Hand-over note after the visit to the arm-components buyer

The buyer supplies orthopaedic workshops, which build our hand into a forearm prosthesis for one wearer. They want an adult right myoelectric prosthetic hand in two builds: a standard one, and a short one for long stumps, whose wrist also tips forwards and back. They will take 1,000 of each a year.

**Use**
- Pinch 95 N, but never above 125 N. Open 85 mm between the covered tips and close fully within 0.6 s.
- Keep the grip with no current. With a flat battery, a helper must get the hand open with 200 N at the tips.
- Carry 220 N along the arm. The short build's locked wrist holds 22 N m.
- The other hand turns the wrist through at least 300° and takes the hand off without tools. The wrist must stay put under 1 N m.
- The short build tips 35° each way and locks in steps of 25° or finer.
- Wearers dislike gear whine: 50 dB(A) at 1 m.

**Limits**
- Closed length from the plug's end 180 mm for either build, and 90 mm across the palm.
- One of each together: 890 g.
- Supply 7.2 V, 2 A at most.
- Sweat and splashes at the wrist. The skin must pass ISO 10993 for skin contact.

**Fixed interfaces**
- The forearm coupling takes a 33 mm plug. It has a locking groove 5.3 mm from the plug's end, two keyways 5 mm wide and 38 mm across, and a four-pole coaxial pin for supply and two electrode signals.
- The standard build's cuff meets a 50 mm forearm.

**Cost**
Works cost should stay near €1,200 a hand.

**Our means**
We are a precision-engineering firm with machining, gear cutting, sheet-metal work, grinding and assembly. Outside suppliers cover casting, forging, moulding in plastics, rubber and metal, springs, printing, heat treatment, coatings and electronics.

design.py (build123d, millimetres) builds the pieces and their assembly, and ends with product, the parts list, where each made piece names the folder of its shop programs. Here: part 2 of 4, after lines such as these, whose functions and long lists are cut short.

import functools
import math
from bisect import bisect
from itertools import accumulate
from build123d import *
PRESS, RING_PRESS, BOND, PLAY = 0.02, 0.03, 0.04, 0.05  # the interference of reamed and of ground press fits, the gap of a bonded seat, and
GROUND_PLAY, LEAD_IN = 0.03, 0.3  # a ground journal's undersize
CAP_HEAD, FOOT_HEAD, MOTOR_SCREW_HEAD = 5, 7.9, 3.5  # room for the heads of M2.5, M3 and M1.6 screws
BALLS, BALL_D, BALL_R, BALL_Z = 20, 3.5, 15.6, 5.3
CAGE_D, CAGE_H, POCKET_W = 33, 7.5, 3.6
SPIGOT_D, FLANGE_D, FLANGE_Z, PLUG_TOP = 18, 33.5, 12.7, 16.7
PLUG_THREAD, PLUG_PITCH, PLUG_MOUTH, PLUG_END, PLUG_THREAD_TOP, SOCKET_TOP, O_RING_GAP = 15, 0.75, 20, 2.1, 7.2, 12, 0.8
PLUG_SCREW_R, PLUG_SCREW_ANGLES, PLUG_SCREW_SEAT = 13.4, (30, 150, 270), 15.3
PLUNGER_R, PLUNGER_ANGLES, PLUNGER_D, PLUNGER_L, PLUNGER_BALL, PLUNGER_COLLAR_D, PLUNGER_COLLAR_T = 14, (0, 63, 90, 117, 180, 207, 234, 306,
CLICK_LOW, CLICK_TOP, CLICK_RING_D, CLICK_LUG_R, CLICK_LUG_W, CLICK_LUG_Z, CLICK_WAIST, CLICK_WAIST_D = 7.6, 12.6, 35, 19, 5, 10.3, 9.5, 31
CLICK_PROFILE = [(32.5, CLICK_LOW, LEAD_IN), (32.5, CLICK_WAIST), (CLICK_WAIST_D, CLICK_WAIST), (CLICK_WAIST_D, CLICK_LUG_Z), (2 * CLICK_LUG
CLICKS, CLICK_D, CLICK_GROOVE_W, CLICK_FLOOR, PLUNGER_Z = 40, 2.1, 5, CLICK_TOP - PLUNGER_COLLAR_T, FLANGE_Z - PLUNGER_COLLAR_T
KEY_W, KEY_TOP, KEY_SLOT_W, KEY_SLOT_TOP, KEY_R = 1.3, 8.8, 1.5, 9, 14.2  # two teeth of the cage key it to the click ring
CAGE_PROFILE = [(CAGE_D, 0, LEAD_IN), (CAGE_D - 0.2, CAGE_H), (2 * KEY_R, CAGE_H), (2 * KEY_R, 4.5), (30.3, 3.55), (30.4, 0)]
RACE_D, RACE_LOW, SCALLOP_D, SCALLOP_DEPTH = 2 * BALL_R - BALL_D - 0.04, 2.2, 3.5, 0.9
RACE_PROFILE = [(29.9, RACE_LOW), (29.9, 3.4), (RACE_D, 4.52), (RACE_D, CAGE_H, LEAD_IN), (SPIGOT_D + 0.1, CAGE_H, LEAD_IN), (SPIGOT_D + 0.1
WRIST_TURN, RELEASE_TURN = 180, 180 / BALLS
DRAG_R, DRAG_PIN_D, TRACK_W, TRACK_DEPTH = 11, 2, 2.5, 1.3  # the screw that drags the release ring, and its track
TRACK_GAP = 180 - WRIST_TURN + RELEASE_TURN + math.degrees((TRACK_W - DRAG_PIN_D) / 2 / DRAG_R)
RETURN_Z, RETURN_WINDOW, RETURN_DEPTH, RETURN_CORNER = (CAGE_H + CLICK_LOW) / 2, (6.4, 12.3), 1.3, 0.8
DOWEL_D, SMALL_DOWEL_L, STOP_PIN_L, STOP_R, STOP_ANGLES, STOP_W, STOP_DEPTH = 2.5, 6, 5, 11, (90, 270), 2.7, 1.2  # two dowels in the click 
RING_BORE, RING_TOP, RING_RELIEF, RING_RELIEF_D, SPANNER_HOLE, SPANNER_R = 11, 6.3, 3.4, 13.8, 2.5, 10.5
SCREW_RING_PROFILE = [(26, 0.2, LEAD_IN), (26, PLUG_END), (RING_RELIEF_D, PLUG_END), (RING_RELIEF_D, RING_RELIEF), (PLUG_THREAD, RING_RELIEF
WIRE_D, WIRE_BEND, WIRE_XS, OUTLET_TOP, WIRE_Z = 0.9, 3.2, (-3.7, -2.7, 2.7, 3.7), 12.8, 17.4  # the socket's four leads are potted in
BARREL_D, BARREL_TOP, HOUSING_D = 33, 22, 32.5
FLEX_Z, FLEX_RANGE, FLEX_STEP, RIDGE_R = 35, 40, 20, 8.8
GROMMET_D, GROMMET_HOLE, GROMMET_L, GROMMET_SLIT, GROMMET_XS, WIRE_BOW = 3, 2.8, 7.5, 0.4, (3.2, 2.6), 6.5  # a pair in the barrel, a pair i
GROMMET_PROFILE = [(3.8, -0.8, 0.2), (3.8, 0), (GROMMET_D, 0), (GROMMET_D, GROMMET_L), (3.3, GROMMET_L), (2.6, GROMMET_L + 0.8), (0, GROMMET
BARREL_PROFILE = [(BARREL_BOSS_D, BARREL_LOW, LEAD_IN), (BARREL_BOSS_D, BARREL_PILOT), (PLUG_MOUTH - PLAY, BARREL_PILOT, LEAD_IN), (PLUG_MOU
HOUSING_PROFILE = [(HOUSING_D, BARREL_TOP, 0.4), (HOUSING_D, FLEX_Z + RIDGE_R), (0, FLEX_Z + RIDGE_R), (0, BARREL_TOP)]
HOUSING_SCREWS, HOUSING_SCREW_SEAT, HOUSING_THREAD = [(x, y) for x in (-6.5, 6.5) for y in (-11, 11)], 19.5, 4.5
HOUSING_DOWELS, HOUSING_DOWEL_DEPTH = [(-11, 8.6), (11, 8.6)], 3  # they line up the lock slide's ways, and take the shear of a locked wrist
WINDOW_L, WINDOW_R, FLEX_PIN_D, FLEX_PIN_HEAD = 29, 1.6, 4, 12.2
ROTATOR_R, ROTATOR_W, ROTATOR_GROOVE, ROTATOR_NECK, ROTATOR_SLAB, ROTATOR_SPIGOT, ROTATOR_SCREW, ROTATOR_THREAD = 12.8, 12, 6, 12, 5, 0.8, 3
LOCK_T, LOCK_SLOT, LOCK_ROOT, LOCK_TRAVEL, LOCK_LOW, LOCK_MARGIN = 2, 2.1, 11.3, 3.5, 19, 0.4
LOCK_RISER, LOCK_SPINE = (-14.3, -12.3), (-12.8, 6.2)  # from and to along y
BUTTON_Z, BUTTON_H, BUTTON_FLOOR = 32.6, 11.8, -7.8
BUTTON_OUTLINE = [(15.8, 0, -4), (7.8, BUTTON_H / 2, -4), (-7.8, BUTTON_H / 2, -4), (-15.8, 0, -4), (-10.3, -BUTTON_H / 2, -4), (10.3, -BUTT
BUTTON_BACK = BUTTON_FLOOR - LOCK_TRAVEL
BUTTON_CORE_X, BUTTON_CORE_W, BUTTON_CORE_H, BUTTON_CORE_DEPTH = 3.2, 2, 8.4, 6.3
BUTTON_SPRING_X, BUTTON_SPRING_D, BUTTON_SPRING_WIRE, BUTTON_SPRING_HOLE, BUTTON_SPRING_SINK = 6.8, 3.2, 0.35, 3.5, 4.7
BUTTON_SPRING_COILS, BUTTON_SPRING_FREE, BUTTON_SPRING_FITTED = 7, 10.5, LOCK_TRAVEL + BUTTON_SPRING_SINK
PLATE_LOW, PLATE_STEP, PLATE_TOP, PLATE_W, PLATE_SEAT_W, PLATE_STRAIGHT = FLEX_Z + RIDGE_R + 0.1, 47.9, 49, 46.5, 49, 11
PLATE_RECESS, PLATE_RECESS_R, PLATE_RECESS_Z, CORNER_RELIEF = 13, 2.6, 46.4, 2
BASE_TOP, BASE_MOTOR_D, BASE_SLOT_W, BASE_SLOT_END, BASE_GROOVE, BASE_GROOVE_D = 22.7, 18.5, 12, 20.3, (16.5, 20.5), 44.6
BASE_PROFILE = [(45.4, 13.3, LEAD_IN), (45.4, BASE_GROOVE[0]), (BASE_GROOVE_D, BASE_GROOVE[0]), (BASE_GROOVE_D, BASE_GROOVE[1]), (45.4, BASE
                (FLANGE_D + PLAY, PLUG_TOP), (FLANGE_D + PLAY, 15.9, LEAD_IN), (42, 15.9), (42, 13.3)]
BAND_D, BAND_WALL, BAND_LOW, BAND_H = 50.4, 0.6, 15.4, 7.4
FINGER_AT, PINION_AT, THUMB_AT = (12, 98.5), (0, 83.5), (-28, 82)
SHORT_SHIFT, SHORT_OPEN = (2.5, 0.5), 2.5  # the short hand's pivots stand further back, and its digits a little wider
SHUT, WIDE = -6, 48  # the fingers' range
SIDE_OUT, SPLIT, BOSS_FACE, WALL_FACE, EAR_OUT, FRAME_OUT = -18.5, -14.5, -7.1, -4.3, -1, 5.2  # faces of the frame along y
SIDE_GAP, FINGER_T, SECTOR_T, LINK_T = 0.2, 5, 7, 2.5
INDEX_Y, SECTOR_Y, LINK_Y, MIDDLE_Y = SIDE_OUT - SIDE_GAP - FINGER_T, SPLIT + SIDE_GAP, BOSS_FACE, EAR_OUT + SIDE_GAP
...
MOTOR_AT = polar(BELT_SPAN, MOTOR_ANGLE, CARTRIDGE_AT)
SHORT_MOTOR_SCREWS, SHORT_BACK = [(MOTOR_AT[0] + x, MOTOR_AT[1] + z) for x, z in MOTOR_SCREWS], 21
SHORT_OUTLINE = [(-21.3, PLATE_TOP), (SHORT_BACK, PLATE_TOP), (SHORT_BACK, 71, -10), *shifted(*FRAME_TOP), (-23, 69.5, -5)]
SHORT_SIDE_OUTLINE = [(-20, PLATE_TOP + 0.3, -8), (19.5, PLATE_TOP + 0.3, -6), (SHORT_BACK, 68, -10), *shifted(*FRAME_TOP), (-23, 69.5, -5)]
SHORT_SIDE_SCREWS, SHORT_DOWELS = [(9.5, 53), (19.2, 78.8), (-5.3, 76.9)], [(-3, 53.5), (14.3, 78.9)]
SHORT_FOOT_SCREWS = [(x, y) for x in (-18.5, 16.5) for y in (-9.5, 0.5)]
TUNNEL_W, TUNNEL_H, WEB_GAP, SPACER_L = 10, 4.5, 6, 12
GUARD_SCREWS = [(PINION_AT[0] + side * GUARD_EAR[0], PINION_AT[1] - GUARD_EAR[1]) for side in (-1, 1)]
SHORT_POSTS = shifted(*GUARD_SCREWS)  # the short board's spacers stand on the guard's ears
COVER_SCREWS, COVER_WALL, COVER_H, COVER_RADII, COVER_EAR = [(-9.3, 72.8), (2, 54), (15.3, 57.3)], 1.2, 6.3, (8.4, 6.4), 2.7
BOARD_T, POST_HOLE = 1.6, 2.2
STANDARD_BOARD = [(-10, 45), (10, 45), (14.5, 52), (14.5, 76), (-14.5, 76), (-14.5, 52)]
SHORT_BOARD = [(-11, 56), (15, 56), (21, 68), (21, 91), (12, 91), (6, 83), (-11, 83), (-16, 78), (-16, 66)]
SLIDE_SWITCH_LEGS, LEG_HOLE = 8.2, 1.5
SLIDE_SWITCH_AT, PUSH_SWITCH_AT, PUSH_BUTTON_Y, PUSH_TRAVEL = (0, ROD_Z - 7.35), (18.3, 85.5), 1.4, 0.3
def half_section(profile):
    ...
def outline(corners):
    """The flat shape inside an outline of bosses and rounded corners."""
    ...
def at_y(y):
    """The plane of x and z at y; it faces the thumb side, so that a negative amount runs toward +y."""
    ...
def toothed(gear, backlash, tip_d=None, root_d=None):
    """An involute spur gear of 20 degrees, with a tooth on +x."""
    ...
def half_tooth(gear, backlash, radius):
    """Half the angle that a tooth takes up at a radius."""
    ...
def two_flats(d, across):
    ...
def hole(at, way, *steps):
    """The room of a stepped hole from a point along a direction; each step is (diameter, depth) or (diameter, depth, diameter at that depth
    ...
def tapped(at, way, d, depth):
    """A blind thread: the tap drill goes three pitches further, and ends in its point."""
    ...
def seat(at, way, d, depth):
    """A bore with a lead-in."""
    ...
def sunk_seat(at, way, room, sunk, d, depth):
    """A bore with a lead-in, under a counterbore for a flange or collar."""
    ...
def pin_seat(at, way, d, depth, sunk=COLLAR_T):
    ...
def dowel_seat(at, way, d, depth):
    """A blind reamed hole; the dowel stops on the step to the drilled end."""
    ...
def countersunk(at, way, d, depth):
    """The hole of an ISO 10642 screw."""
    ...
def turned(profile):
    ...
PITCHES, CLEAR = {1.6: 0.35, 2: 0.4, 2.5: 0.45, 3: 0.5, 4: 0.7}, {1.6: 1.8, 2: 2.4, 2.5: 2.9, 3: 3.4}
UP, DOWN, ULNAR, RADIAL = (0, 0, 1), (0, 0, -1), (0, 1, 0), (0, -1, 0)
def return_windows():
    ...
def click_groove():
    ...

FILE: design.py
def make_click_ring():
    with BuildPart() as ring:
        revolve(half_section(CLICK_PROFILE), Axis.Z)
        with BuildSketch() as rim:  # two lugs key into the forearm's coupling
            Circle(CLICK_RING_D / 2)
            Rectangle(2 * CLICK_LUG_R + 2, CLICK_LUG_W)
            fillet([v for v in rim.vertices() if abs(v.X) < CLICK_LUG_R], 1.6)
        extrude(amount=CLICK_TOP, mode=Mode.INTERSECT)
        extrude(click_groove(), amount=CLICK_FLOOR - CLICK_TOP, mode=Mode.SUBTRACT)
        for k in range(CLICKS):
            add(hole((*polar(PLUNGER_R, 360 * k / CLICKS), CLICK_FLOOR), DOWN, (CLICK_D, CLICK_D / 2, 0)), mode=Mode.SUBTRACT)
        for angle in STOP_ANGLES:
            add(seat((*polar(STOP_R, angle), CLICK_TOP), DOWN, DOWEL_D - PRESS, SMALL_DOWEL_L), mode=Mode.SUBTRACT)
        extrude(Plane.XY.offset(CLICK_LOW) * return_windows(), amount=RETURN_DEPTH, mode=Mode.SUBTRACT)
        with BuildSketch(Plane.XY.offset(CLICK_LOW)):
            with PolarLocations(KEY_R + 2, 2):
                SlotCenterToCenter(4.4, KEY_SLOT_W)
        extrude(amount=KEY_SLOT_TOP - CLICK_LOW, mode=Mode.SUBTRACT)
    return ring.part


def ball_pocket():
    with BuildPart() as pocket:
        with BuildSketch(Plane.XZ):
            with Locations((0, BALL_Z + 3)):
                SlotCenterToCenter(6, POCKET_W, rotation=90)
            split(bisect_by=Plane.YZ)
        revolve(axis=Axis.Z, revolution_arc=180)
        extrude(pocket.faces().filter_by(Plane.XZ), amount=2.5, dir=RADIAL)
    return Pos(BALL_R, 0) * Rot(0, 0, -90) * pocket.part


def make_ball_cage():
    pocket = ball_pocket()
    with BuildPart() as cage:
        revolve(half_section(CAGE_PROFILE), Axis.Z)
        with BuildSketch(Plane.XY.offset(CAGE_H - 1)):
            with PolarLocations(KEY_R + 1.2, 2):
                Rectangle(1.8, KEY_W)
        extrude(amount=KEY_TOP - CAGE_H + 1)
        with PolarLocations(0, BALLS, 180 / BALLS):
            add(pocket, mode=Mode.SUBTRACT)
    return cage.part


def drag_track():
    with BuildSketch(Plane.XY.offset(RACE_LOW)) as track:
        SlotArc(Edge.make_circle(DRAG_R, start_angle=TRACK_GAP, end_angle=360 - TRACK_GAP), TRACK_W)
    return track.sketch


def stop_slots():
    half = RELEASE_TURN - math.degrees((STOP_W - DOWEL_D) / 2 / STOP_R)
    with BuildSketch(Plane.XY.offset(CAGE_H)) as slots:
        for angle in STOP_ANGLES:
            SlotArc(Edge.make_circle(STOP_R, start_angle=angle - half, end_angle=angle + half), STOP_W)
    return slots.sketch


def make_release_ring():
    with BuildPart() as ring:
        revolve(half_section(RACE_PROFILE), Axis.Z)
        with BuildSketch():  # turned by half a pitch, the scallops let the balls drop in
            with PolarLocations(BALL_R - SCALLOP_DEPTH, BALLS):
                Circle(SCALLOP_D / 2)
        extrude(amount=CAGE_H, mode=Mode.SUBTRACT)
        extrude(drag_track(), amount=TRACK_DEPTH, mode=Mode.SUBTRACT)
        extrude(stop_slots(), amount=-STOP_DEPTH, mode=Mode.SUBTRACT)
        extrude(Plane.XY.offset(CAGE_H) * return_windows(), amount=-RETURN_DEPTH, mode=Mode.SUBTRACT)
    return ring.part


def make_screw_ring():
    with BuildPart() as ring:
        revolve(half_section(SCREW_RING_PROFILE), Axis.Z)
        with BuildSketch():
            with PolarLocations(SPANNER_R, 2, 90):
                Circle(SPANNER_HOLE / 2)
            with Locations((-DRAG_R, 0)):
                Circle(DRAG_PIN_D / 2)
        extrude(amount=PLUG_END, mode=Mode.SUBTRACT)
    return ring.part


def make_coaxial_socket():
    with BuildPart() as socket:  # four contact rings in a stepped bore
        revolve(half_section([(RING_BORE - 0.2, 0.6, LEAD_IN), (RING_BORE - 0.2, RING_TOP), (14.15, RING_TOP), (14.15, SOCKET_TOP - O_RING_GAP), (12, SOCKET_TOP - O_RING_GAP), (12, SOCKET_TOP), (0, SOCKET_TOP), (0, 10.8),
                              (3, 10.8), (3, 8.3), (4.5, 8.3), (4.5, 5.8), (6, 5.8), (6, 3.3), (7.5, 3.3), (7.5, 0.6, 0.5)]), Axis.Z)
        with BuildSketch(Plane.XY.offset(SOCKET_TOP)):
            SlotCenterToCenter(WIRE_XS[-1] - WIRE_XS[0], 2.5 * WIRE_D)
        extrude(amount=OUTLET_TOP - SOCKET_TOP)
    return socket.part


def make_socket_seal():
    with BuildPart() as ring:  # squeezed by a fifth, it keeps the socket from turning and sweat out of the hand
        Torus(6.5, 0.5)
    return ring.part


def make_plunger_body():
    return turned([(PLUNGER_COLLAR_D, 0, 0.2), (PLUNGER_COLLAR_D, PLUNGER_COLLAR_T), (PLUNGER_D, PLUNGER_COLLAR_T), (PLUNGER_D, PLUNGER_L, 0.2), (0, PLUNGER_L),
                   (0, PLUNGER_L - 0.3), (PLUNGER_BALL + 0.3, PLUNGER_L - 0.3), (PLUNGER_BALL + 0.3, 0.3), (PLUNGER_BALL - 0.15, 0)])


def ball(d):
    with BuildPart() as piece:
        Sphere(d / 2)
    return piece.part


def make_plunger_ball():
    return ball(PLUNGER_BALL)


def make_ball():
    return ball(BALL_D)


# ---- Flexion wrist

def lock_way(low, high):
    """A slot in which the lock slide reaches from low to high along y."""
    with BuildSketch() as way:
        with Locations((0, (low + high) / 2)):
            SlotCenterToCenter(high - low - 0.4, LOCK_SLOT, rotation=90)
    return way.sketch


def grommet_holes(x):
    with BuildSketch() as holes:
        with Locations((-x, 0), (x, 0)):
            Circle(GROMMET_HOLE / 2)
    return holes.sketch


def grommet_bore():
    with BuildSketch(Plane.XY.offset(-1)) as bore:
        SlotCenterToCenter(WIRE_XS[1] - WIRE_XS[0], WIRE_D)
    return bore.sketch


def make_wire_grommet():
    with BuildPart() as grommet:
        revolve(half_section(GROMMET_PROFILE), Axis.Z)
        extrude(grommet_bore(), amount=GROMMET_L + 2, mode=Mode.SUBTRACT)
        Box(GROMMET_SLIT, GROMMET_D, 3 * GROMMET_L, align=(Align.CENTER, Align.MIN, Align.CENTER), mode=Mode.SUBTRACT)
    return grommet.part


def make_barrel():
    with BuildPart() as barrel:
        revolve(half_section(BARREL_PROFILE), Axis.Z)
        for angle in PLUG_SCREW_ANGLES:
            add(hole((*polar(-PLUG_SCREW_R, angle), PLUG_TOP), UP, (2.5, 6)), mode=Mode.SUBTRACT)
        for x, y in HOUSING_SCREWS:
            add(hole((x, y, PLUG_TOP - 1), UP, (CAP_HEAD, HOUSING_SCREW_SEAT - PLUG_TOP + 1), (CLEAR[2.5], 7)), mode=Mode.SUBTRACT)
        for x, y in HOUSING_DOWELS:
            add(dowel_seat((x, y, BARREL_TOP), DOWN, DOWEL_D - PRESS, HOUSING_DOWEL_DEPTH), mode=Mode.SUBTRACT)
        extrude(grommet_holes(GROMMET_XS[0]), amount=BARREL_TOP, mode=Mode.SUBTRACT)
        with BuildSketch(Plane.XY.offset(BARREL_TOP)):  # guides the lock slide's spine
            add(lock_way(LOCK_SPINE[0], LOCK_SPINE[1] + LOCK_TRAVEL + LOCK_MARGIN))
        extrude(amount=LOCK_LOW - 0.1 - BARREL_TOP, mode=Mode.SUBTRACT)
    return barrel.part


def button_shape(grow=0):
    with BuildSketch() as shape:
        with Locations((0, BUTTON_Z)):
            add(outline(BUTTON_OUTLINE))
        if grow:
            offset(amount=grow)
    return shape.sketch


def roof_shape():
    """The housing's gable, on which the plate comes down at both ends of its range."""
    eave = FLEX_Z + (RIDGE_R - 20 * math.sin(math.radians(FLEX_RANGE))) / math.cos(math.radians(FLEX_RANGE))
    return outline([(-20, 0), (20, 0), (20, eave), (0, FLEX_Z, RIDGE_R), (-20, eave)])


def rounded(width, height, radius, at=(0, 0)):
    with BuildSketch() as shape:
        with Locations(at):
            RectangleRounded(width, height, radius)
    return shape.sketch


def window_shape():
    return rounded(WINDOW_L, ROTATOR_W + 0.1, WINDOW_R)


def housing_ways():
    """The slots of the lock slide's riser and of its far tooth, each with its height."""
    return ((lock_way(LOCK_RISER[0] - 0.2, -3), BUTTON_Z - BUTTON_H / 2 + 0.2), (lock_way(3, LOCK_SPINE[1] + LOCK_TRAVEL + LOCK_MARGIN), FLEX_Z - LOCK_ROOT + LOCK_MARGIN))


def plate_recess():
    return rounded(PLATE_RECESS, PLATE_RECESS, PLATE_RECESS_R)


def make_flexion_housing():
    with BuildPart() as housing:
        revolve(half_section(HOUSING_PROFILE), Axis.Z)
        extrude(at_y(0) * roof_shape(), amount=HOUSING_D, both=True, mode=Mode.INTERSECT)
        extrude(window_shape(), amount=PLATE_LOW, mode=Mode.SUBTRACT)
        extrude(at_y(BUTTON_FLOOR) * button_shape(0.1), amount=HOUSING_D, mode=Mode.SUBTRACT)
        for way, top in housing_ways():
            extrude(way, amount=top, mode=Mode.SUBTRACT)
        add(pin_seat((0, HOUSING_D / 2, FLEX_Z), RADIAL, FLEX_PIN_D, HOUSING_D, HOUSING_D / 2 - FLEX_PIN_HEAD), mode=Mode.SUBTRACT)
        for x, y in HOUSING_DOWELS:
            add(dowel_seat((x, y, BARREL_TOP), UP, DOWEL_D + PRESS, SMALL_DOWEL_L - HOUSING_DOWEL_DEPTH + 0.5), mode=Mode.SUBTRACT)
        for x, y in HOUSING_SCREWS:
            add(tapped((x, y, BARREL_TOP), UP, 2.5, HOUSING_THREAD), mode=Mode.SUBTRACT)
    return housing.part


def make_flexion_pin():
    return turned(FLEX_PIN_PROFILE)


def make_rotator():
    top = PLATE_LOW + ROTATOR_SPIGOT - FLEX_Z
    shoulder = polar(ROTATOR_R, 0)
    with BuildPart() as rotator:
        with BuildSketch(at_y(0)):
            Circle(ROTATOR_R)
            split(bisect_by=Plane.XZ, keep=Keep.TOP)
            add(outline([shoulder, (ROTATOR_NECK / 2, 6, -3), (ROTATOR_NECK / 2, top), (-ROTATOR_NECK / 2, top), (-ROTATOR_NECK / 2, 6, -3), (-shoulder[0], 0)]))
            Circle(FLEX_PIN_D / 2, mode=Mode.SUBTRACT)
            with PolarLocations(LOCK_ROOT + 2, 2 * FLEX_RANGE // FLEX_STEP + 1, 270 - FLEX_RANGE, 2 * FLEX_RANGE, endpoint=True):
                SlotCenterToCenter(4, LOCK_SLOT, mode=Mode.SUBTRACT)
        extrude(amount=ROTATOR_W / 2, both=True)
        chamfer(rotator.edges().group_by(Axis.Z)[-1], LEAD_IN)
        with BuildSketch(Plane.XY.offset(top - ROTATOR_SPIGOT - ROTATOR_SLAB)):  # the wires pass between the cheeks
            Rectangle(3 * ROTATOR_R, ROTATOR_GROOVE)
        extrude(amount=-2 * ROTATOR_R, mode=Mode.SUBTRACT)
        extrude(grommet_holes(GROMMET_XS[1]), amount=top, mode=Mode.SUBTRACT)
        for x in (-ROTATOR_SCREW, ROTATOR_SCREW):
            for y in (-ROTATOR_SCREW, ROTATOR_SCREW):
                add(tapped((x, y, top), DOWN, 2.5, ROTATOR_THREAD), mode=Mode.SUBTRACT)
    return rotator.part


def lock_outline():
    """The lock slide, as y and z: a spine under the rotator, a tooth for each of its cheeks, and a riser to the button."""
    spine, tooth, inner, outer = FLEX_Z - ROTATOR_R - LOCK_MARGIN, FLEX_Z - LOCK_ROOT, ROTATOR_GROOVE / 2, ROTATOR_W / 2
    (heel, toe), (far, near), deck, top, step = LOCK_SPINE, LOCK_RISER, BARREL_TOP + 0.25, BUTTON_Z - 0.3, -outer - LOCK_TRAVEL - LOCK_MARGIN
    return [(heel, LOCK_LOW), (toe, LOCK_LOW), (toe, tooth), (inner, tooth), (inner, spine), (0.2 - inner, spine), (0.2 - inner, tooth), (-outer, tooth), (-outer, spine),
            (step, spine), (step, tooth), (near, tooth), (near, top), (far, top), (far, deck), (heel, deck)]


def make_lock_slide():
    with BuildPart() as slide:
        extrude(outline(lock_outline()), amount=LOCK_T, dir=UP)
    return slide.part


def riser_room():
    return rounded(LOCK_T + 0.2, LOCK_RISER[1] - LOCK_RISER[0] + 0.3, 0.15, (0, sum(LOCK_RISER) / 2))


def make_lock_button():
    with BuildPart() as button:
        extrude(at_y(BUTTON_BACK) * button_shape(), amount=HOUSING_D / 3, taper=1)
        with Locations((0, -LOCK_TRAVEL, BUTTON_Z)):  # flush with the housing when pressed
            Cylinder(HOUSING_D / 2, 2 * BUTTON_H, mode=Mode.INTERSECT)
        extrude(riser_room(), amount=BUTTON_Z, mode=Mode.SUBTRACT)
        with BuildSketch(at_y(BUTTON_BACK)):
            with Locations((-BUTTON_CORE_X, BUTTON_Z), (BUTTON_CORE_X, BUTTON_Z)):
                SlotOverall(BUTTON_CORE_H, BUTTON_CORE_W, rotation=90)
        extrude(amount=BUTTON_CORE_DEPTH, taper=1, mode=Mode.SUBTRACT)
        for x in (-BUTTON_SPRING_X, BUTTON_SPRING_X):
            add(hole((x, BUTTON_BACK, BUTTON_Z), RADIAL, (BUTTON_SPRING_HOLE, BUTTON_SPRING_SINK)), mode=Mode.SUBTRACT)
    return button.part


def make_button_spring():
    return tube(BUTTON_SPRING_D - 2 * BUTTON_SPRING_WIRE, BUTTON_SPRING_D, BUTTON_SPRING_FITTED)


def plate_shape(width):
    with BuildSketch() as shape:
        SlotCenterToCenter(PLATE_STRAIGHT, width, rotation=90)
    return shape.sketch


def neck_corners():
    return [(x * (ROTATOR_NECK / 2 - 0.4), y * (ROTATOR_W / 2 - 0.4)) for x in (-1, 1) for y in (-1, 1)]


def neck_pocket():
    """Takes the rotator's neck; its corners are drilled out."""
    with BuildSketch() as pocket:
        Rectangle(ROTATOR_NECK + PLAY, ROTATOR_W + PLAY)
        with Locations(*neck_corners()):
            Circle(CORNER_RELIEF / 2)
    return pocket.sketch


def make_base_plate():
    with BuildPart() as plate:
        for width, low, high in ((PLATE_W, PLATE_LOW, PLATE_STEP), (PLATE_SEAT_W, PLATE_STEP, PLATE_TOP)):  # the shell's cuff is stretched over the upper step
            extrude(Plane.XY.offset(low) * plate_shape(width), amount=high - low)
        extrude(neck_pocket(), amount=PLATE_LOW + ROTATOR_SPIGOT, mode=Mode.SUBTRACT)
        extrude(Plane.XY.offset(PLATE_RECESS_Z) * plate_recess(), amount=PLATE_TOP, mode=Mode.SUBTRACT)
        with BuildSketch():
            add(grommet_holes(GROMMET_XS[1]))
            with GridLocations(2 * ROTATOR_SCREW, 2 * ROTATOR_SCREW, 2, 2):
                Circle(CLEAR[2.5] / 2)
        extrude(amount=PLATE_TOP, mode=Mode.SUBTRACT)
        for x, y in SHORT_FOOT_SCREWS:
            add(countersunk((x, y, PLATE_LOW), UP, 3, 6), mode=Mode.SUBTRACT)
    return plate.part


# ---- Standard hand's wrist

def motor_room():
    """Room for the motor's end, and the way of the wires."""
    with BuildSketch() as room:
        with Locations((0, DRIVE_Y)):
            Circle(BASE_MOTOR_D / 2)
        add(rounded(BASE_SLOT_W, BASE_SLOT_END - DRIVE_Y, 3, (0, (DRIVE_Y + BASE_SLOT_END) / 2)))
    return room.sketch


def make_wrist_base():
    with BuildPart() as base:
        revolve(half_section(BASE_PROFILE), Axis.Z)
        extrude(motor_room(), amount=BASE_TOP, mode=Mode.SUBTRACT)
        for angle in PLUG_SCREW_ANGLES:
            add(hole((*polar(PLUG_SCREW_R, angle), PLUG_TOP), UP, (2.5, 7)), mode=Mode.SUBTRACT)
        for x, y in STANDARD_FOOT_SCREWS:
            add(hole((x, y, PLUG_TOP), DOWN, (FOOT_HEAD, 0.9)), mode=Mode.SUBTRACT)
            add(countersunk((x, y, PLUG_TOP), UP, 3, 7), mode=Mode.SUBTRACT)
    return base.part


def tube(bore, d, length):
    return turned([(d, 0), (d, length), (bore, length), (bore, 0)])


def make_cuff_band():
    return tube(BAND_D - 2 * BAND_WALL, BAND_D, BAND_H)


# ---- Frames

def pivots(short):
    return (SHORT_FINGER_AT, SHORT_PINION_AT, SHORT_THUMB_AT) if short else (FINGER_AT, PINION_AT, THUMB_AT)


def frame_body(short):
    """What both frames have in common: a wall with the ears of the digits, a block under the sector's room, and a thick back for the pinion shaft."""
    finger, pinion, thumb = pivots(short)
    shape, top = outline(SHORT_OUTLINE if short else STANDARD_OUTLINE), BLOCK_TOP + SHORT_SHIFT[1] * short
    with BuildPart() as frame:
        extrude(at_y(EAR_OUT) * shape, amount=EAR_OUT - WALL_FACE)
        with BuildSketch(at_y(WALL_FACE)):
            add(shape)
            add(outline([(-40, 0), (40, 0), (40, top), (thumb[0] + 21, top, -3), (thumb[0] + 10, top - 11), (-40, top - 11)]), mode=Mode.INTERSECT)
            for at, radius in ((thumb, EYE_ROOM), (pinion, PINION_ROOM)):
                with Locations(at):
                    Circle(radius, mode=Mode.SUBTRACT)
        extrude(amount=WALL_FACE - SPLIT)
        with BuildSketch(at_y(WALL_FACE)):
            for at, radius in ((finger, BOSS_R), (pinion, PINION_ROOM + 1), (thumb, BOSS_R)):
                with Locations(at):
                    Circle(radius)
            with Locations(pinion):
                Rectangle(2 * PINION_ROOM + 2, PINION_ROOM, align=(Align.CENTER, Align.MAX))
        extrude(amount=WALL_FACE - BOSS_FACE)
        with BuildSketch(at_y(FRAME_OUT)):
            add(shape)
            add(outline([(-26, 0), (30, 0), *(shifted(*MID_TOP) if short else MID_TOP)]), mode=Mode.INTERSECT)
        extrude(amount=FRAME_OUT - EAR_OUT)
        for (x, z), shim in ((finger, 0), (pinion, SHIM_T), (thumb, 0)):
            add(sunk_seat((x, BOSS_FACE, z), ULNAR, FLANGE_ROOM, BUSH_FLANGE_T + shim, BUSH_D, 20), mode=Mode.SUBTRACT)
        add(seat((pinion[0], FRAME_OUT, pinion[1]), RADIAL, BUSH_D, BUSH_L), mode=Mode.SUBTRACT)
        for x, z in SHORT_POSTS if short else GUARD_SCREWS:
            add(tapped((x, FRAME_OUT, z), RADIAL, 2, POST_THREAD if short else GUARD_THREAD), mode=Mode.SUBTRACT)
        for x, z in SHORT_SIDE_SCREWS if short else STANDARD_SIDE_SCREWS:
            add(tapped((x, SPLIT, z), ULNAR, 2.5, SIDE_THREAD), mode=Mode.SUBTRACT)
        for x, z in SHORT_DOWELS if short else STANDARD_DOWELS:
            add(dowel_seat((x, SPLIT, z), ULNAR, DOWEL_D - PRESS, DOWEL_DEPTH), mode=Mode.SUBTRACT)
    return frame.part


def tunnel_shape():
    """The way of the wires through the frame's foot."""
    return rounded(TUNNEL_W, 2 * FRAME_OUT + 5, 2, (0, FRAME_OUT))


def web_gap():
    """The bores of cartridge and motor open into each other."""
    with BuildSketch() as gap:
        with Locations(polar(CARTRIDGE_D / 2, MOTOR_ANGLE, CARTRIDGE_AT)):
            SlotCenterToCenter(WEB_GAP, WEB_GAP, rotation=MOTOR_ANGLE)
    return gap.sketch


def make_short_frame():
    with BuildPart() as frame:
        add(frame_body(True))
        add(seat((CARTRIDGE_AT[0], SPLIT, CARTRIDGE_AT[1]), ULNAR, CARTRIDGE_D, 30), mode=Mode.SUBTRACT)
        add(hole((MOTOR_AT[0], SPLIT, MOTOR_AT[1]), ULNAR, (MOTOR_ROOM, 30)), mode=Mode.SUBTRACT)
        extrude(at_y(FRAME_OUT) * web_gap(), amount=FRAME_OUT - SPLIT, mode=Mode.SUBTRACT)
        add(hole((SHORT_BACK, SIDE_OUT + LOCK_HOLE_Z, CARTRIDGE_AT[1]), (-1, 0, 0), (3, 5)), mode=Mode.SUBTRACT)
        extrude(tunnel_shape(), amount=PLATE_TOP + TUNNEL_H, mode=Mode.SUBTRACT)
        for x, y in SHORT_FOOT_SCREWS:
            add(tapped((x, y, PLATE_TOP), UP, 3, SHORT_FOOT_THREAD), mode=Mode.SUBTRACT)
    return frame.part


def tower_window():
    return rounded(*TOWER_WINDOW[:2], 4.5, (0, TOWER_WINDOW[2]))


def rod_way():
    return rounded(TOWER_W + 5, ROD_D + PLAY, 1.8, (0, ROD_Z))


def make_standard_frame():
    with BuildPart() as frame:
        add(frame_body(False))
        extrude(at_y(TOWER_OUT) * outline([(x, z) for x, z in ((-TOWER_W / 2, BASE_TOP), (TOWER_W / 2, BASE_TOP), (TOWER_W / 2, TOWER_TOP), (-TOWER_W / 2, TOWER_TOP))]), amount=TOWER_OUT - FRAME_OUT)
        with BuildSketch(at_y(RAIL_OUT)):  # two rails carry the board and guide the switch rod
            with Locations((0, (RAIL_LOW + TOWER_TOP) / 2)), GridLocations(TOWER_W - RAIL_W, 0, 2, 1):
                Rectangle(RAIL_W, TOWER_TOP - RAIL_LOW)
        extrude(amount=RAIL_OUT - TOWER_OUT)
        with BuildSketch(Plane.XY.offset(TOWER_WAIST[0])):  # the tower's corners, which carry nothing here
            Rectangle(3 * TOWER_W, 3 * TOWER_W)
            with Locations((0, DRIVE_Y)):
                Circle(TOWER_WAIST_D / 2, mode=Mode.SUBTRACT)
        extrude(amount=TOWER_WAIST[1] - TOWER_WAIST[0], mode=Mode.SUBTRACT)
        extrude(at_y(RAIL_OUT) * rod_way(), amount=RAIL_OUT - ROD_Y + ROD_D / 2, mode=Mode.SUBTRACT)
        add(hole((0, DRIVE_Y, BASE_TOP), UP, (CARTRIDGE_D + 2 * LEAD_IN, LEAD_IN, CARTRIDGE_D), (CARTRIDGE_D, DRIVE_TOP - BASE_TOP), (PINION_WELL_D, PINION_WELL_TOP - BASE_TOP)), mode=Mode.SUBTRACT)
        extrude(at_y(0) * tower_window(), amount=RAIL_OUT, both=True, mode=Mode.SUBTRACT)
        add(hole((TOWER_W / 2, DRIVE_Y, DRIVE_TOP - CARTRIDGE_L + LOCK_HOLE_Z), (-1, 0, 0), (3, 5)), mode=Mode.SUBTRACT)
        for x, y in STANDARD_FOOT_SCREWS:
            add(tapped((x, y, BASE_TOP), UP, 3, STANDARD_FOOT_THREAD), mode=Mode.SUBTRACT)
        for x, z in STANDARD_POSTS:
            add(tapped((x, RAIL_OUT, z), RADIAL, 2, POST_THREAD), mode=Mode.SUBTRACT)
    return frame.part


def sleeve_way():
    """What the index sleeve sweeps about the fingers' pivot, eased all along; only at the horn does it touch."""
    stop = polar(CRANK, FINGER_CRANK_ANGLE - WIDE)
    end = polar(-CRADLE_EASE, heading(stop, polar(*STOP_HORN[:2])), stop)
    with BuildSketch() as way:
        SlotArc(Edge.make_circle(math.hypot(*end), start_angle=heading((0, 0), end), end_angle=FINGER_CRANK_ANGLE - SHUT), SLEEVE_D + 2 * CRADLE_EASE)
    return way.sketch


def side_plate(short):
    finger, pinion, thumb = pivots(short)
    with BuildPart() as plate:
        with BuildSketch(at_y(SPLIT)):
            add(outline(SHORT_SIDE_OUTLINE if short else STANDARD_SIDE_OUTLINE))
            add(outline([(*finger, CRANK - SLEEVE_D / 2 - 0.8), (*polar(*STOP_HORN[:2], finger), STOP_HORN[2])]))
            with Locations(finger):
                add(sleeve_way(), mode=Mode.SUBTRACT)
        extrude(amount=SPLIT - SIDE_OUT)
        for x, z in (finger, pinion, thumb):
            add(sunk_seat((x, SPLIT, z), RADIAL, FLANGE_ROOM, BUSH_FLANGE_T, BUSH_D, 5), mode=Mode.SUBTRACT)
        for x, z in SHORT_DOWELS if short else STANDARD_DOWELS:
            add(seat((x, SPLIT, z), RADIAL, DOWEL_D + 0.02, 5), mode=Mode.SUBTRACT)
        for x, z in SHORT_SIDE_SCREWS if short else STANDARD_SIDE_SCREWS:
            add(countersunk((x, SIDE_OUT, z), ULNAR, 2.5, 5), mode=Mode.SUBTRACT)
    return plate.part


def make_standard_side_plate():
    return side_plate(False)


def make_short_side_plate():
    with BuildPart() as plate:
        add(side_plate(True))
        for (x, z), d in ((CARTRIDGE_AT, CARTRIDGE_D), (MOTOR_AT, MOTOR_BOSS_D)):
            add(seat((x, SPLIT, z), RADIAL, d, 5), mode=Mode.SUBTRACT)
        for x, z in SHORT_MOTOR_SCREWS:
            add(hole((x, SIDE_OUT, z), ULNAR, (MOTOR_SCREW_HEAD, SPLIT - SIDE_OUT - MOTOR_SCREW_SEAT), (CLEAR[1.6], 5)), mode=Mode.SUBTRACT)
        for x, z in COVER_SCREWS:
            add(hole((x, SIDE_OUT, z), ULNAR, (2, 5)), mode=Mode.SUBTRACT)
    return plate.part


def cover_shape(inset=0):
    return outline([(*CARTRIDGE_AT, COVER_RADII[0] - inset), (*MOTOR_AT, COVER_RADII[1] - inset)])

def make_belt_cover():
    with BuildPart() as cover:
        extrude(cover_shape(), amount=COVER_H, taper=2)
        fillet(cover.edges().group_by(Axis.Z)[-1], 1.8)
        extrude(outline([(*MOTOR_AT, COVER_RADII[1] + 0.6), (*COVER_SCREWS[1], COVER_EAR), (*COVER_SCREWS[2], COVER_EAR), (*CARTRIDGE_AT, COVER_RADII[0] + 3), (*COVER_SCREWS[0], COVER_EAR)]), amount=COVER_WALL)
        extrude(cover_shape(COVER_WALL), amount=COVER_H - COVER_WALL, taper=2, mode=Mode.SUBTRACT)
        with Locations(*COVER_SCREWS):
            Cylinder(CLEAR[2] / 2, 3 * COVER_WALL, mode=Mode.SUBTRACT)
    return cover.part


def make_wheel_guard():
    outside, ears = GUARD_R + GUARD_WALL, [(side * GUARD_EAR[0], -GUARD_EAR[1]) for side in (-1, 1)]
    with BuildPart() as guard:
        Cone(outside + 0.1, outside - 0.1, GUARD_H, align=(Align.CENTER, Align.CENTER, Align.MIN))
        fillet(guard.edges().group_by(Axis.Z)[-1], 1.5)
        split(bisect_by=Plane.XZ.offset(GUARD_OPEN), keep=Keep.BOTTOM)
        for ear in ears:
            extrude(outline([(*ear, GUARD_EAR_R), (*polar(GUARD_R - GUARD_EAR_R, heading((0, 0), (ear[0], -GUARD_EAR_R))), GUARD_EAR_R + 0.5)]), amount=GUARD_EAR_T, dir=UP)
        add(turned([(0, 0), (2 * GUARD_R + 0.2, 0), (2 * GUARD_R - 0.2, GUARD_H - GUARD_WALL, 0.4), (0, GUARD_H - GUARD_WALL)]), mode=Mode.SUBTRACT)
        with BuildSketch():
            with Locations((0, -GUARD_OPEN)):
                SlotCenterToCenter(2 * GUARD_OPEN, GUARD_HOLE, rotation=90)
            with Locations(*ears):
                Circle(CLEAR[2] / 2)
        extrude(amount=GUARD_H, mode=Mode.SUBTRACT)
    return guard.part


# ---- Digits

def make_middle_finger():
    with BuildPart() as finger:
        with BuildSketch():
            add(outline(FINGER_OUTLINE))
            for x, y, d in [(0, 0, PIVOT_D), (*FINGER_CRANK, BAR_SHANK), *FINGER_HOLES]:
                with Locations((x, y)):
                    Circle(d / 2, mode=Mode.SUBTRACT)
        extrude(amount=FINGER_T)
    return finger.part


def make_finger():
    with BuildPart() as finger:  # the index alone is countersunk: the middle finger bears on the link sleeve with its whole face
        add(make_middle_finger())
        add(countersunk((*FINGER_CRANK, FINGER_T), DOWN, BAR_THREAD, FINGER_T), mode=Mode.SUBTRACT)
    return finger.part


def make_thumb():
    with BuildPart() as thumb:
        with BuildSketch():
            add(outline(THUMB_OUTLINE))
            for x, y, d in THUMB_HOLES:
                with Locations((x, y)):
                    Circle(d / 2, mode=Mode.SUBTRACT)
        extrude(amount=SECTOR_T)
        for at, d in (((0, 0), PIVOT_D), (THUMB_CRANK, PIN_D)):
            add(pin_seat((*at, SECTOR_T), DOWN, d, SECTOR_T), mode=Mode.SUBTRACT)
    return thumb.part


def make_pivot_pin():
    return turned(PIVOT_PIN_PROFILE)


def make_thumb_pin():
    return turned(THUMB_PIN_PROFILE)


def make_link_pin():
    return turned(LINK_PIN_PROFILE)


def sector_blank(rim):
    """The sector's outline round a rim, which is toothed or plain; its first tooth lies on +x."""
    module, teeth, shift = SECTOR_GEAR
    root, first, last = module * (teeth / 2 - 1.25 + shift), -180 / teeth, 360 * (SECTOR_TEETH - 0.5) / teeth
    with BuildSketch() as sector:
        add(rim)
        Polygon((0, 0), polar(2 * root, first), polar(2 * root, (first + last) / 2), polar(2 * root, last), align=None, mode=Mode.INTERSECT)
        add(outline([polar(root - 0.2, first), polar(root - 0.2, last), (0, 0, 5.5), (*SECTOR_CRANK, 4)]))
        for at, d in (((0, 0), PIVOT_D), (SECTOR_CRANK, BAR_SHANK), (SECTOR_HOLE, SECTOR_HOLE_D)):
            with Locations(at):
                Circle(d / 2, mode=Mode.SUBTRACT)
    return sector.sketch


def make_sector():
    with BuildPart() as sector:
        extrude(sector_blank(toothed(SECTOR_GEAR, BACKLASH)), amount=SECTOR_T, dir=UP)
        add(pin_seat((0, 0, SECTOR_T), DOWN, PIVOT_D, SECTOR_T), mode=Mode.SUBTRACT)
    return sector.part


def link_shape():
    with BuildSketch() as link:
        with Locations((LINK_L / 2, 0)):
            Rectangle(LINK_L, LINK_W)
        Circle(5)
        with Locations((LINK_L, 0)):
            Circle(4)
        fillet([v for v in link.vertices() if abs(abs(v.Y) - LINK_W / 2) < 0.01], 3)
    return link.sketch


def make_thumb_link():
    with BuildPart() as link:
        extrude(link_shape(), amount=LINK_T)
        for x, d in ((0, LINK_BORE), (LINK_L, LINK_BUSH_D)):
            add(hole((x, 0, 0), UP, (d, LINK_T)), mode=Mode.SUBTRACT)
    return link.part


LINK_SLEEVE_PROFILE = [(LINK_BORE - PLAY, SECTOR_Y + SECTOR_T, 0.2), (LINK_BORE - PLAY, LINK_Y + LINK_T + 0.1), (SLEEVE_D, LINK_Y + LINK_T + 0.1), (SLEEVE_D, MIDDLE_Y, LEAD_IN), (BAR_SHANK, MIDDLE_Y), (BAR_SHANK, SECTOR_Y + SECTOR_T)]
INDEX_SLEEVE_PROFILE = [(SLEEVE_D, INDEX_Y + FINGER_T, LEAD_IN), (SLEEVE_D, SECTOR_Y, LEAD_IN), (BAR_SHANK, SECTOR_Y), (BAR_SHANK, INDEX_Y + FINGER_T)]


def make_link_bush():
    return turned(LINK_BUSH_PROFILE)


def make_link_sleeve():
    return turned(LINK_SLEEVE_PROFILE)


def make_index_sleeve():
    return turned(INDEX_SLEEVE_PROFILE)


def make_knuckle_bar():
    with BuildPart() as bar:  # its shank ties both fingers to the sector, its head carries the two passive fingers
        revolve(half_section(BAR_PROFILE), Axis.Z)
        add(tapped((0, 0, BAR_PROFILE[0][1]), UP, BAR_THREAD, BAR_THREAD_L), mode=Mode.SUBTRACT)
        for y, _ in (RING_CORE, LITTLE_CORE):
            add(seat((BAR_D / 2, 0, y), (-1, 0, 0), CORE_D + PLAY, 2 * BAR_D), mode=Mode.SUBTRACT)
    return bar.part


def finger_core(runs):
    with BuildPart() as core:
        with BuildLine():
            at, way = (-CORE_FOOT, 0), 0
            for length, bend in runs:
                at = tuple(PolarLine(at, length, way) @ 1)[:2]
                angle, radius = (bend, CORE_BEND_R) if bend else CORE_EYE
                at, way = tuple(JernArc(at, polar(1, way), radius, angle) @ 1)[:2], way + angle
        with BuildSketch(Plane.YZ.offset(-CORE_FOOT)):
            Circle(CORE_D / 2)
        sweep()
    return core.part


def make_ring_finger_core():
    return finger_core(RING_CORE[1])


def make_little_finger_core():
    return finger_core(LITTLE_CORE[1])


def pad_socket(width):
    with BuildPart() as socket:
        with BuildSketch(at_y(0)):
            with Locations((0, -PAD_SOCKET)):
                SlotCenterToCenter(2 * PAD_SOCKET, 2 * TANG_R - PAD_GRIP, rotation=90)
        extrude(amount=(width - PAD_GRIP) / 2, both=True)
    return socket.part


def tip_pad(d, width):
    with BuildSketch() as section:
        add(outline([(PAD_TAPER - d / 2, -PAD_SOCKET), (d / 2 - PAD_TAPER, -PAD_SOCKET), (0, 0, d / 2)]))
    with BuildPart() as pad:
        extrude(at_y(0) * section.sketch, amount=PAD_WIDER / 2, both=True)
        for y in (-PAD_WIDER / 2, PAD_WIDER / 2):
            revolve(split(at_y(y) * section.sketch, Plane.YZ, mode=Mode.PRIVATE), Axis((0, y, 0), UP), math.copysign(180, y))
        add(pad_socket(width), mode=Mode.SUBTRACT)
    return pad.part


def make_finger_pad():
    return tip_pad(FINGER_PAD_D, FINGER_T)


def make_thumb_pad():
    return tip_pad(THUMB_PAD_D, SECTOR_T)


# ---- Gears outside the cartridge

def flats_room(d, across, low):
    with BuildPart() as room:
        with BuildSketch(Plane.XY.offset(low)):
            Rectangle(2 * d, 2 * d)
            Rectangle(3 * d, across, mode=Mode.SUBTRACT)
        extrude(amount=20)
    return room.part


def make_pinion_shaft():
    with BuildPart() as shaft:
        revolve(half_section(SHAFT_PROFILE), Axis.Z)
        extrude(toothed(SHAFT_GEAR, BACKLASH, SHAFT_TIP_D + 0.1), amount=SHAFT_END + 1, both=True, mode=Mode.INTERSECT)
        add(flats_room(PIVOT_D, HUB_FLATS, HUB_FROM), mode=Mode.SUBTRACT)
    return shaft.part


def hub_bore():
    return two_flats(JOURNAL_D + HARDENED_PLAY, HUB_FLATS + HARDENED_PLAY)


def keyed(profile):
    with BuildPart() as piece:
        revolve(half_section(profile), Axis.Z)
        extrude(hub_bore(), amount=SHAFT_END, mode=Mode.SUBTRACT)
    return piece.part


def make_clutch_hub():
    return keyed(HUB_PROFILE)


def make_clutch_washer():
    return keyed(WASHER_PROFILE)


def make_wheel():
    with BuildPart() as wheel:
        extrude(Plane.XY.offset(WHEEL_FROM) * toothed(WHEEL_GEAR, BACKLASH), amount=WHEEL_TO - WHEEL_FROM, dir=UP)
        revolve(half_section([(0, WHEEL_FROM), (0, WHEEL_TO), *wheel_inside(WHEEL_FROM)]), Axis.Z, mode=Mode.SUBTRACT)
    return wheel.part


def bevel_gap(gear, mate, apex, way):
    """One gap of a straight bevel gear whose apex lies on the z axis, with its cone opening up (1) or down (-1). On the back cone it is the gap of a spur gear of that cone's radius."""
    module, teeth, shift = gear
    cone, length = math.atan2(teeth, mate[1]), module * math.hypot(teeth, mate[1]) / 2
    spur, along = (module, teeth / math.cos(cone), shift), Vector(math.sin(cone), 0, way * math.cos(cone))
    pitch = module * spur[1] / 2
    foot, tip = pitch - module * (1 - shift), pitch + module * (1 + shift) + 0.1
    left, right = ([polar(r, side * (180 / spur[1] - half_tooth(spur, BEVEL_BACKLASH, r)), (-pitch, 0)) for r in (foot + (tip - foot) * share for share in (0, 0.15, 0.35, 0.65, 1))] for side in (1, -1))
    with BuildSketch() as section:
        with BuildLine():
            for arc in (left[:3], left[2:], right[:3], right[2:], (left[0], (foot - pitch - module / 4, 0), right[0]), (left[-1], (tip - pitch, 0), right[-1])):
                ThreePointArc(*arc)
        make_face()
        fillet(section.vertices().sort_by(Axis.X)[:2], module / 3)
    with BuildPart() as gap:
        loft([Plane(along * length * share + Vector(0, 0, apex), x_dir=(along.Z * way, 0, -along.X * way), z_dir=along) * section.face().scale(share, about=(0, 0, 0)) for share in (0.6, 1.1)], ruled=True)
    return gap.part


def make_bevel_wheel():
    gap = bevel_gap(BEVEL_WHEEL_GEAR, BEVEL_PINION_GEAR, DRIVE_Y, 1)
    with BuildPart() as wheel:
        revolve(half_section(BEVEL_WHEEL_PROFILE), Axis.Z)
        with PolarLocations(0, BEVEL_WHEEL_GEAR[1], 180 / BEVEL_WHEEL_GEAR[1]):
            add(gap, mode=Mode.SUBTRACT)
    return wheel.part


def pinion_bore():
    return two_flats(OUTPUT_D + HARDENED_PLAY, PINION_FLATS + HARDENED_PLAY)


def make_drive_pinion():
    with BuildPart() as pinion:
        extrude(toothed(PINION_GEAR, BACKLASH), amount=PINION_W, dir=UP)
        extrude(pinion_bore(), amount=PINION_W, mode=Mode.SUBTRACT)
    return pinion.part


def make_bevel_pinion():
    gap = bevel_gap(BEVEL_PINION_GEAR, BEVEL_WHEEL_GEAR, BEVEL_APEX, -1)
    with BuildPart() as pinion:
        revolve(half_section(BEVEL_PINION_PROFILE), Axis.Z)
        with PolarLocations(0, BEVEL_PINION_GEAR[1], 180 / BEVEL_PINION_GEAR[1]):
            add(gap, mode=Mode.SUBTRACT)
        extrude(two_flats(BEVEL_STUB_D + HARDENED_PLAY, BEVEL_FLATS + HARDENED_PLAY), amount=PINION_Z + BEVEL_SOCKET, mode=Mode.SUBTRACT)
    return pinion.part


# ---- Gear cartridge

def make_cartridge_housing():
    with BuildPart() as housing:
        revolve(half_section(CARTRIDGE_PROFILE), Axis.Z)
        add(hole((CARTRIDGE_D / 2, 0, LOCK_HOLE_Z), (-1, 0, 0), (LOCK_HOLE_D, LOCK_HOLE_DEPTH)), mode=Mode.SUBTRACT)  # takes the set screw
        for side in (-1, 1):
            add(hole((side * CARTRIDGE_D / 2, 0, CAP_T / 2), (-side, 0, 0), (PEG_HOLE, 2)), mode=Mode.SUBTRACT)
            sink = CARTRIDGE_D / 2 - CAP_SCREW_R + (NOSE_SCREW_HEAD - CLEAR[CAP_SCREW]) / 2
            add(hole((side * CARTRIDGE_D / 2, 0, NOSE_SCREW_Z), (-side, 0, 0), (CLEAR[CAP_SCREW] + 2 * sink, sink, CLEAR[CAP_SCREW]), (CLEAR[CAP_SCREW], 2)), mode=Mode.SUBTRACT)
    return housing.part


def make_end_cap():
    with BuildPart() as cap:
        revolve(half_section(CAP_PROFILE), Axis.Z)
        for x, y in MOTOR_SCREWS:
            add(hole((x, y, CAP_T), DOWN, (MOTOR_SCREW_HEAD, CAP_T - MOTOR_SCREW_SEAT), (CLEAR[1.6], CAP_T)), mode=Mode.SUBTRACT)
        with BuildSketch(Plane.XY.offset(CAP_T)):  # for the friction ring's lugs
            with PolarLocations(FRICTION_RING_D / 2 + 2, 2, LUG_ANGLE):
                SlotCenterToCenter(4, LUG_SLOT_W)
        extrude(amount=LUG_LOW - 0.1 - CAP_T, mode=Mode.SUBTRACT)
        for side in (-1, 1):
            add(tapped((side * SEAT_D / 2, 0, CAP_T / 2), (-side, 0, 0), CAP_SCREW, CAP_SCREW_L), mode=Mode.SUBTRACT)
    return cap.part


def make_friction_ring():
    with BuildPart() as ring:
        revolve(half_section(FRICTION_RING_PROFILE), Axis.Z)
        with Locations((0, 0, FRICTION_RING_Z[0])), GridLocations(0, SEAT_D + LUG_W, 1, 2):
            Box(SEAT_D, SEAT_D, SEAT_D, align=(Align.CENTER, Align.CENTER, Align.MAX), mode=Mode.SUBTRACT)
    return ring.part


def make_roller():
    return turned(ROLLER_PROFILE)


def posts_room(orbit, low, high):
    """What is milled away round a carrier's three posts."""
    with BuildPart() as room:
        with BuildSketch(Plane.XY.offset(low)):
            Circle(SEAT_D / 2)
            with PolarLocations(orbit, 3):
                Circle(POST_D / 2, mode=Mode.SUBTRACT)
        extrude(amount=high - low)
    return room.part


def spider_dog():
    """The dog that frees the backlock, with the boss that centres it on the sun's spindle."""
    with BuildSketch() as dog:
        Circle(DOG_D / 2)
        split(bisect_by=Plane.YZ.offset(DOG_FLAT))
        Circle(SPIDER_BOSS_D / 2)
        fillet([v for v in dog.vertices() if abs(v.X - DOG_FLAT) < 0.01 and abs(v.Y) < SPIDER_BOSS_D / 2], 1.1)
    return dog.sketch


def make_roller_carrier():
    with BuildPart() as carrier:
        revolve(half_section(SPIDER_PROFILE), Axis.Z)
        add(posts_room(ROLLER_ORBIT, SPIDER_POSTS, SPIDER_DISC), mode=Mode.SUBTRACT)
        with BuildSketch(Plane.XY.offset(SPIDER_DOG)):
            Circle(SEAT_D / 2)
            add(spider_dog(), mode=Mode.SUBTRACT)
        extrude(amount=SPIDER_END, mode=Mode.SUBTRACT)
    return carrier.part


def spline_bore():
    """Fits the stubs of the sun's teeth on its two spindles."""
    return toothed(SUN_GEAR, 0, SPINDLE_D + BOND, SPLINE_PILOT + 0.1)


def make_backlock_hub():
    with BuildPart() as hub:
        revolve(half_section(LOCK_HUB_PROFILE), Axis.Z)
        with Locations((-DOG_FLAT, 0, LOCK_HUB_DISC)):  # the dog that is left spreads the spring when the digits push back
            Box(SEAT_D, SEAT_D, SEAT_D, align=(Align.MIN, Align.CENTER, Align.MAX), mode=Mode.SUBTRACT)
        extrude(spline_bore(), amount=CARTRIDGE_L, dir=UP, mode=Mode.SUBTRACT)
    return hub.part


def backlock_layout():
    """The backlock spring's mean radius, the angle by which the bend to a tang begins before that tang, and the tang's length."""
    radius = (BACKLOCK_D - BACKLOCK_WIRE) / 2
    return radius, math.degrees(math.asin(TANG_BEND / (radius - TANG_BEND))), math.sqrt((radius - TANG_BEND) ** 2 - TANG_BEND ** 2) - TANG_END


def coils(radius, height, wire, thickness):
    with BuildSketch(Plane.XZ) as section:
        with Locations((radius, height / 2)):
            Rectangle(wire, height + thickness)
    return section.sketch


def make_backlock_spring():
    """A right-hand coil from z = 0 and +x, with a tang at each end that points at the axis."""
    (radius, early, tang), height = backlock_layout(), BACKLOCK_TURNS * BACKLOCK_PITCH
    with BuildPart() as spring:
        revolve(coils(radius, height, BACKLOCK_WIRE, BACKLOCK_T), Axis.Z)
        for angle, z, way in ((360 * BACKLOCK_TURNS, height, 1), (0, 0, -1)):
            start, onward = Vector(*polar(radius - 0.02, angle - way * early), z), Vector(polar(way, angle - way * early + 90))
            with BuildLine():
                bend = TangentArc(start, (*polar(TANG_END + tang, angle), z), tangent=onward)
                Line(bend @ 1, bend @ 1 + (bend % 1) * tang)
            with BuildSketch(Plane(start, x_dir=UP, z_dir=onward)):
                Rectangle(BACKLOCK_T - 0.01, BACKLOCK_WIRE - 0.01)
            sweep()
    return spring.part


def make_right_shift_spring():
    """A right-hand coil from z = 0. Its last half turn, from -x, rises more steeply and ends square on +x."""
    with BuildPart() as spring:
        revolve(coils(SHIFT_R, TAIL_Z, COIL_WIRE, COIL_T), Axis.Z)
        with BuildLine():
            tail = ThreePointArc((-SHIFT_R, 0, TAIL_Z - 0.05), (0, -SHIFT_R, TAIL_Z + TAIL_RISE / 2 - 0.05), (SHIFT_R, 0, TAIL_Z + TAIL_RISE - 0.05))
        with BuildSketch(Plane(tail @ 0, x_dir=(1, 0, 0), z_dir=tail % 0)):
            Rectangle(COIL_WIRE - 0.08, COIL_T)
        sweep(is_frenet=True)
    return spring.part


def make_left_shift_spring():
    with BuildPart() as spring:
        add(make_right_shift_spring())
        mirror(about=Plane.YZ, mode=Mode.REPLACE)
    return spring.part


def make_sun():
    with BuildPart() as sun:  # the teeth run on through both spindles, as splines
        revolve(half_section(SUN_PROFILE), Axis.Z)
        extrude(toothed(SUN_GEAR, FINE_BACKLASH, SUN_TIP_D + 0.02), amount=CARTRIDGE_L, dir=UP, mode=Mode.INTERSECT)
    return sun.part


def make_planet():
    with BuildPart() as planet:
        extrude(toothed(PLANET_GEAR, FINE_BACKLASH), amount=PLANET_W, dir=UP)
        add(hole((0, 0, 0), UP, (POST_BORE, PLANET_W)), mode=Mode.SUBTRACT)
    return planet.part


def ring_gaps():
    """The room inside the toothed ring, which has a tooth on +x."""
    module, teeth, shift = RING_GEAR
    return Rot(0, 0, 180 / teeth) * toothed(RING_GEAR, -FINE_BACKLASH, module * (teeth + 2.5 + 2 * shift), module * (teeth - 0.8 + 2 * shift))


def make_toothed_ring():
    with BuildPart() as ring:
        revolve(half_section(TOOTHED_RING_PROFILE), Axis.Z)
        extrude(ring_gaps(), amount=CARTRIDGE_L, dir=UP, mode=Mode.SUBTRACT)
    return ring.part


def make_planet_carrier():
    with BuildPart() as carrier:
        revolve(half_section(CARRIER_PROFILE), Axis.Z)
        add(posts_room(PLANET_ORBIT, CARRIER_POSTS, CARRIER_DISC), mode=Mode.SUBTRACT)
    return carrier.part


def make_shift_hub():
    with BuildPart() as hub:
        revolve(half_section(SHIFT_HUB_PROFILE), Axis.Z)
        extrude(spline_bore(), amount=CARTRIDGE_L, dir=UP, mode=Mode.SUBTRACT)
    return hub.part


def drum_bore():
    return two_flats(HEAD_D + HARDENED_PLAY, HEAD_FLATS + HARDENED_PLAY)


def make_output_drum():
    with BuildPart() as drum:
        revolve(half_section(DRUM_PROFILE), Axis.Z)
        with Locations((0, 0, COLLAR_Z)):  # half the collar is left: it runs in the cup, and the shift spring's end pushes on it
            Box(SEAT_D, SEAT_D, SEAT_D, align=(Align.CENTER, Align.MAX, Align.MIN), mode=Mode.SUBTRACT)
        extrude(drum_bore(), amount=HEAD_END, mode=Mode.SUBTRACT)
    return drum.part


def flatted_shaft(profile, across):
    with BuildPart() as shaft:
        revolve(half_section(profile), Axis.Z)
        add(flats_room(HEAD_D, HEAD_FLATS, HEAD_Z), mode=Mode.SUBTRACT)
        add(flats_room(PIN_D, across, PINION_Z), mode=Mode.SUBTRACT)
    return shaft.part


def make_output_shaft():
    return flatted_shaft(OUTPUT_PROFILE, PINION_FLATS)


def make_bevel_shaft():
    return flatted_shaft(BEVEL_SHAFT_PROFILE, BEVEL_FLATS)


def nose_groove():
    """Room for the cup, the shift spring and the drum, round the boss of the output's bush."""
    with BuildSketch() as groove:
        Circle(NOSE_GROOVE[1] / 2)
        Circle(NOSE_GROOVE[0] / 2, mode=Mode.SUBTRACT)
    return groove.sketch


def make_nose_cap():
    with BuildPart() as cap:
        revolve(half_section(NOSE_PROFILE), Axis.Z)
        extrude(nose_groove(), amount=NOSE_FLOOR, mode=Mode.SUBTRACT)
        for side in (-1, 1):
            add(hole((side * SEAT_D / 2, 0, NOSE_SCREW_Z), (-side, 0, 0), (CAP_SCREW, CAP_SCREW_L)), mode=Mode.SUBTRACT)
    return cap.part


def make_switch_rod():
    return turned(ROD_PROFILE)


# ---- Boards

def board(corners, holes):
    """Seen from the little-finger side, so that x runs the other way."""
    with BuildPart() as card:
        with BuildSketch():
            Polygon(*[(-x, z) for x, z in corners[::-1]], align=None)
            with Locations(*[(-x, z) for x, z in holes]):
                Circle(POST_HOLE / 2, mode=Mode.SUBTRACT)
        extrude(amount=BOARD_T)
    return card.part


def make_standard_board():
    with BuildPart() as card:
        add(board(STANDARD_BOARD, STANDARD_POSTS))
        with Locations(SLIDE_SWITCH_AT), GridLocations(SLIDE_SWITCH_LEGS, 0, 2, 1):
            Hole(LEG_HOLE / 2)
    return card.part


def make_short_board():
    return board(SHORT_BOARD, SHORT_POSTS)


# ---- Bought parts

def make_motor_can():
    with BuildPart() as can:
        revolve(half_section([(MOTOR_D, -MOTOR_L, 0.4), (MOTOR_D, 0, 0.2), (MOTOR_BOSS_D - 0.02, 0), (MOTOR_BOSS_D - 0.02, 1), (MOTOR_SHAFT_D + 0.04, 1), (MOTOR_SHAFT_D + 0.04, -3), (MOTOR_D - 3, -3),
                              (MOTOR_D - 3, 4 - MOTOR_L), (MOTOR_SHAFT_D + 0.04, 4 - MOTOR_L), (MOTOR_SHAFT_D + 0.04, 1 - MOTOR_L), (0, 1 - MOTOR_L), (0, -MOTOR_L)]), Axis.Z)
        with BuildSketch():
            with Locations(*MOTOR_SCREWS):
                Circle(0.8)
        extrude(amount=-MOTOR_THREAD, mode=Mode.SUBTRACT)
        with Locations((-MOTOR_TAG_X, 0, -MOTOR_L), (MOTOR_TAG_X, 0, -MOTOR_L)):
            Box(0.3, 1.5, 2.4)
    return can.part


def make_motor_rotor():
    return turned([(MOTOR_SHAFT_D, 1.2 - MOTOR_L), (MOTOR_SHAFT_D, 4.1 - MOTOR_L), (MOTOR_D - 3.8, 4.1 - MOTOR_L), (MOTOR_D - 3.8, -3.6), (MOTOR_SHAFT_D + 1, -3.6), (MOTOR_SHAFT_D + 1, -3.1), (MOTOR_SHAFT_D, -3.1),
                   (MOTOR_SHAFT_D, MOTOR_SHAFT_L, 0.15), (0, MOTOR_SHAFT_L), (0, 1.2 - MOTOR_L)])


def bearing_ring(size, outer):
    bore, d, width = size
    inner, ridge = bore + (d - bore) / 3, bore + (d - bore) / 2
    grow = 0.04 * outer
    track = [(inner + grow, 0), (inner + grow, 0.3 * width - grow / 2), (ridge + grow, 0.3 * width - grow / 2), (ridge + grow, 0.7 * width + grow / 2), (inner + grow, 0.7 * width + grow / 2), (inner + grow, width)]
    return turned([(d, 0, 0.1), (d, width, 0.1), *track[::-1]] if outer else [*track, (bore, width), (bore, 0)])


def pin(d, length):
    return turned([(d, 0, 0.08 * d), (d, length, 0.08 * d), (0, length), (0, 0)])


def bush(bore, d, length, flange, flange_t):
    """A wrapped bush with its flange on z = 0: tight in an H7 seat, from which it takes its bore."""
    return turned([(flange, 0), (flange, flange_t), (d + PRESS, flange_t), (d + PRESS, length, 0.2), (bore + 0.01, length), (bore + 0.01, 0, 0.2)])


def make_disc_spring():
    outside, inside, thickness, _ = DISC_SPRING
    return turned([(outside, 0), (outside, thickness), (inside, DISC_SPRING_FITTED), (inside, DISC_SPRING_FITTED - thickness)])


def make_clutch_nut():
    with BuildPart() as nut:
        with BuildSketch():
            RegularPolygon(NUT_FLATS / 2, 6, major_radius=False)
            Circle(NUT_THREAD / 2, mode=Mode.SUBTRACT)
        extrude(amount=NUT_H)
    return nut.part
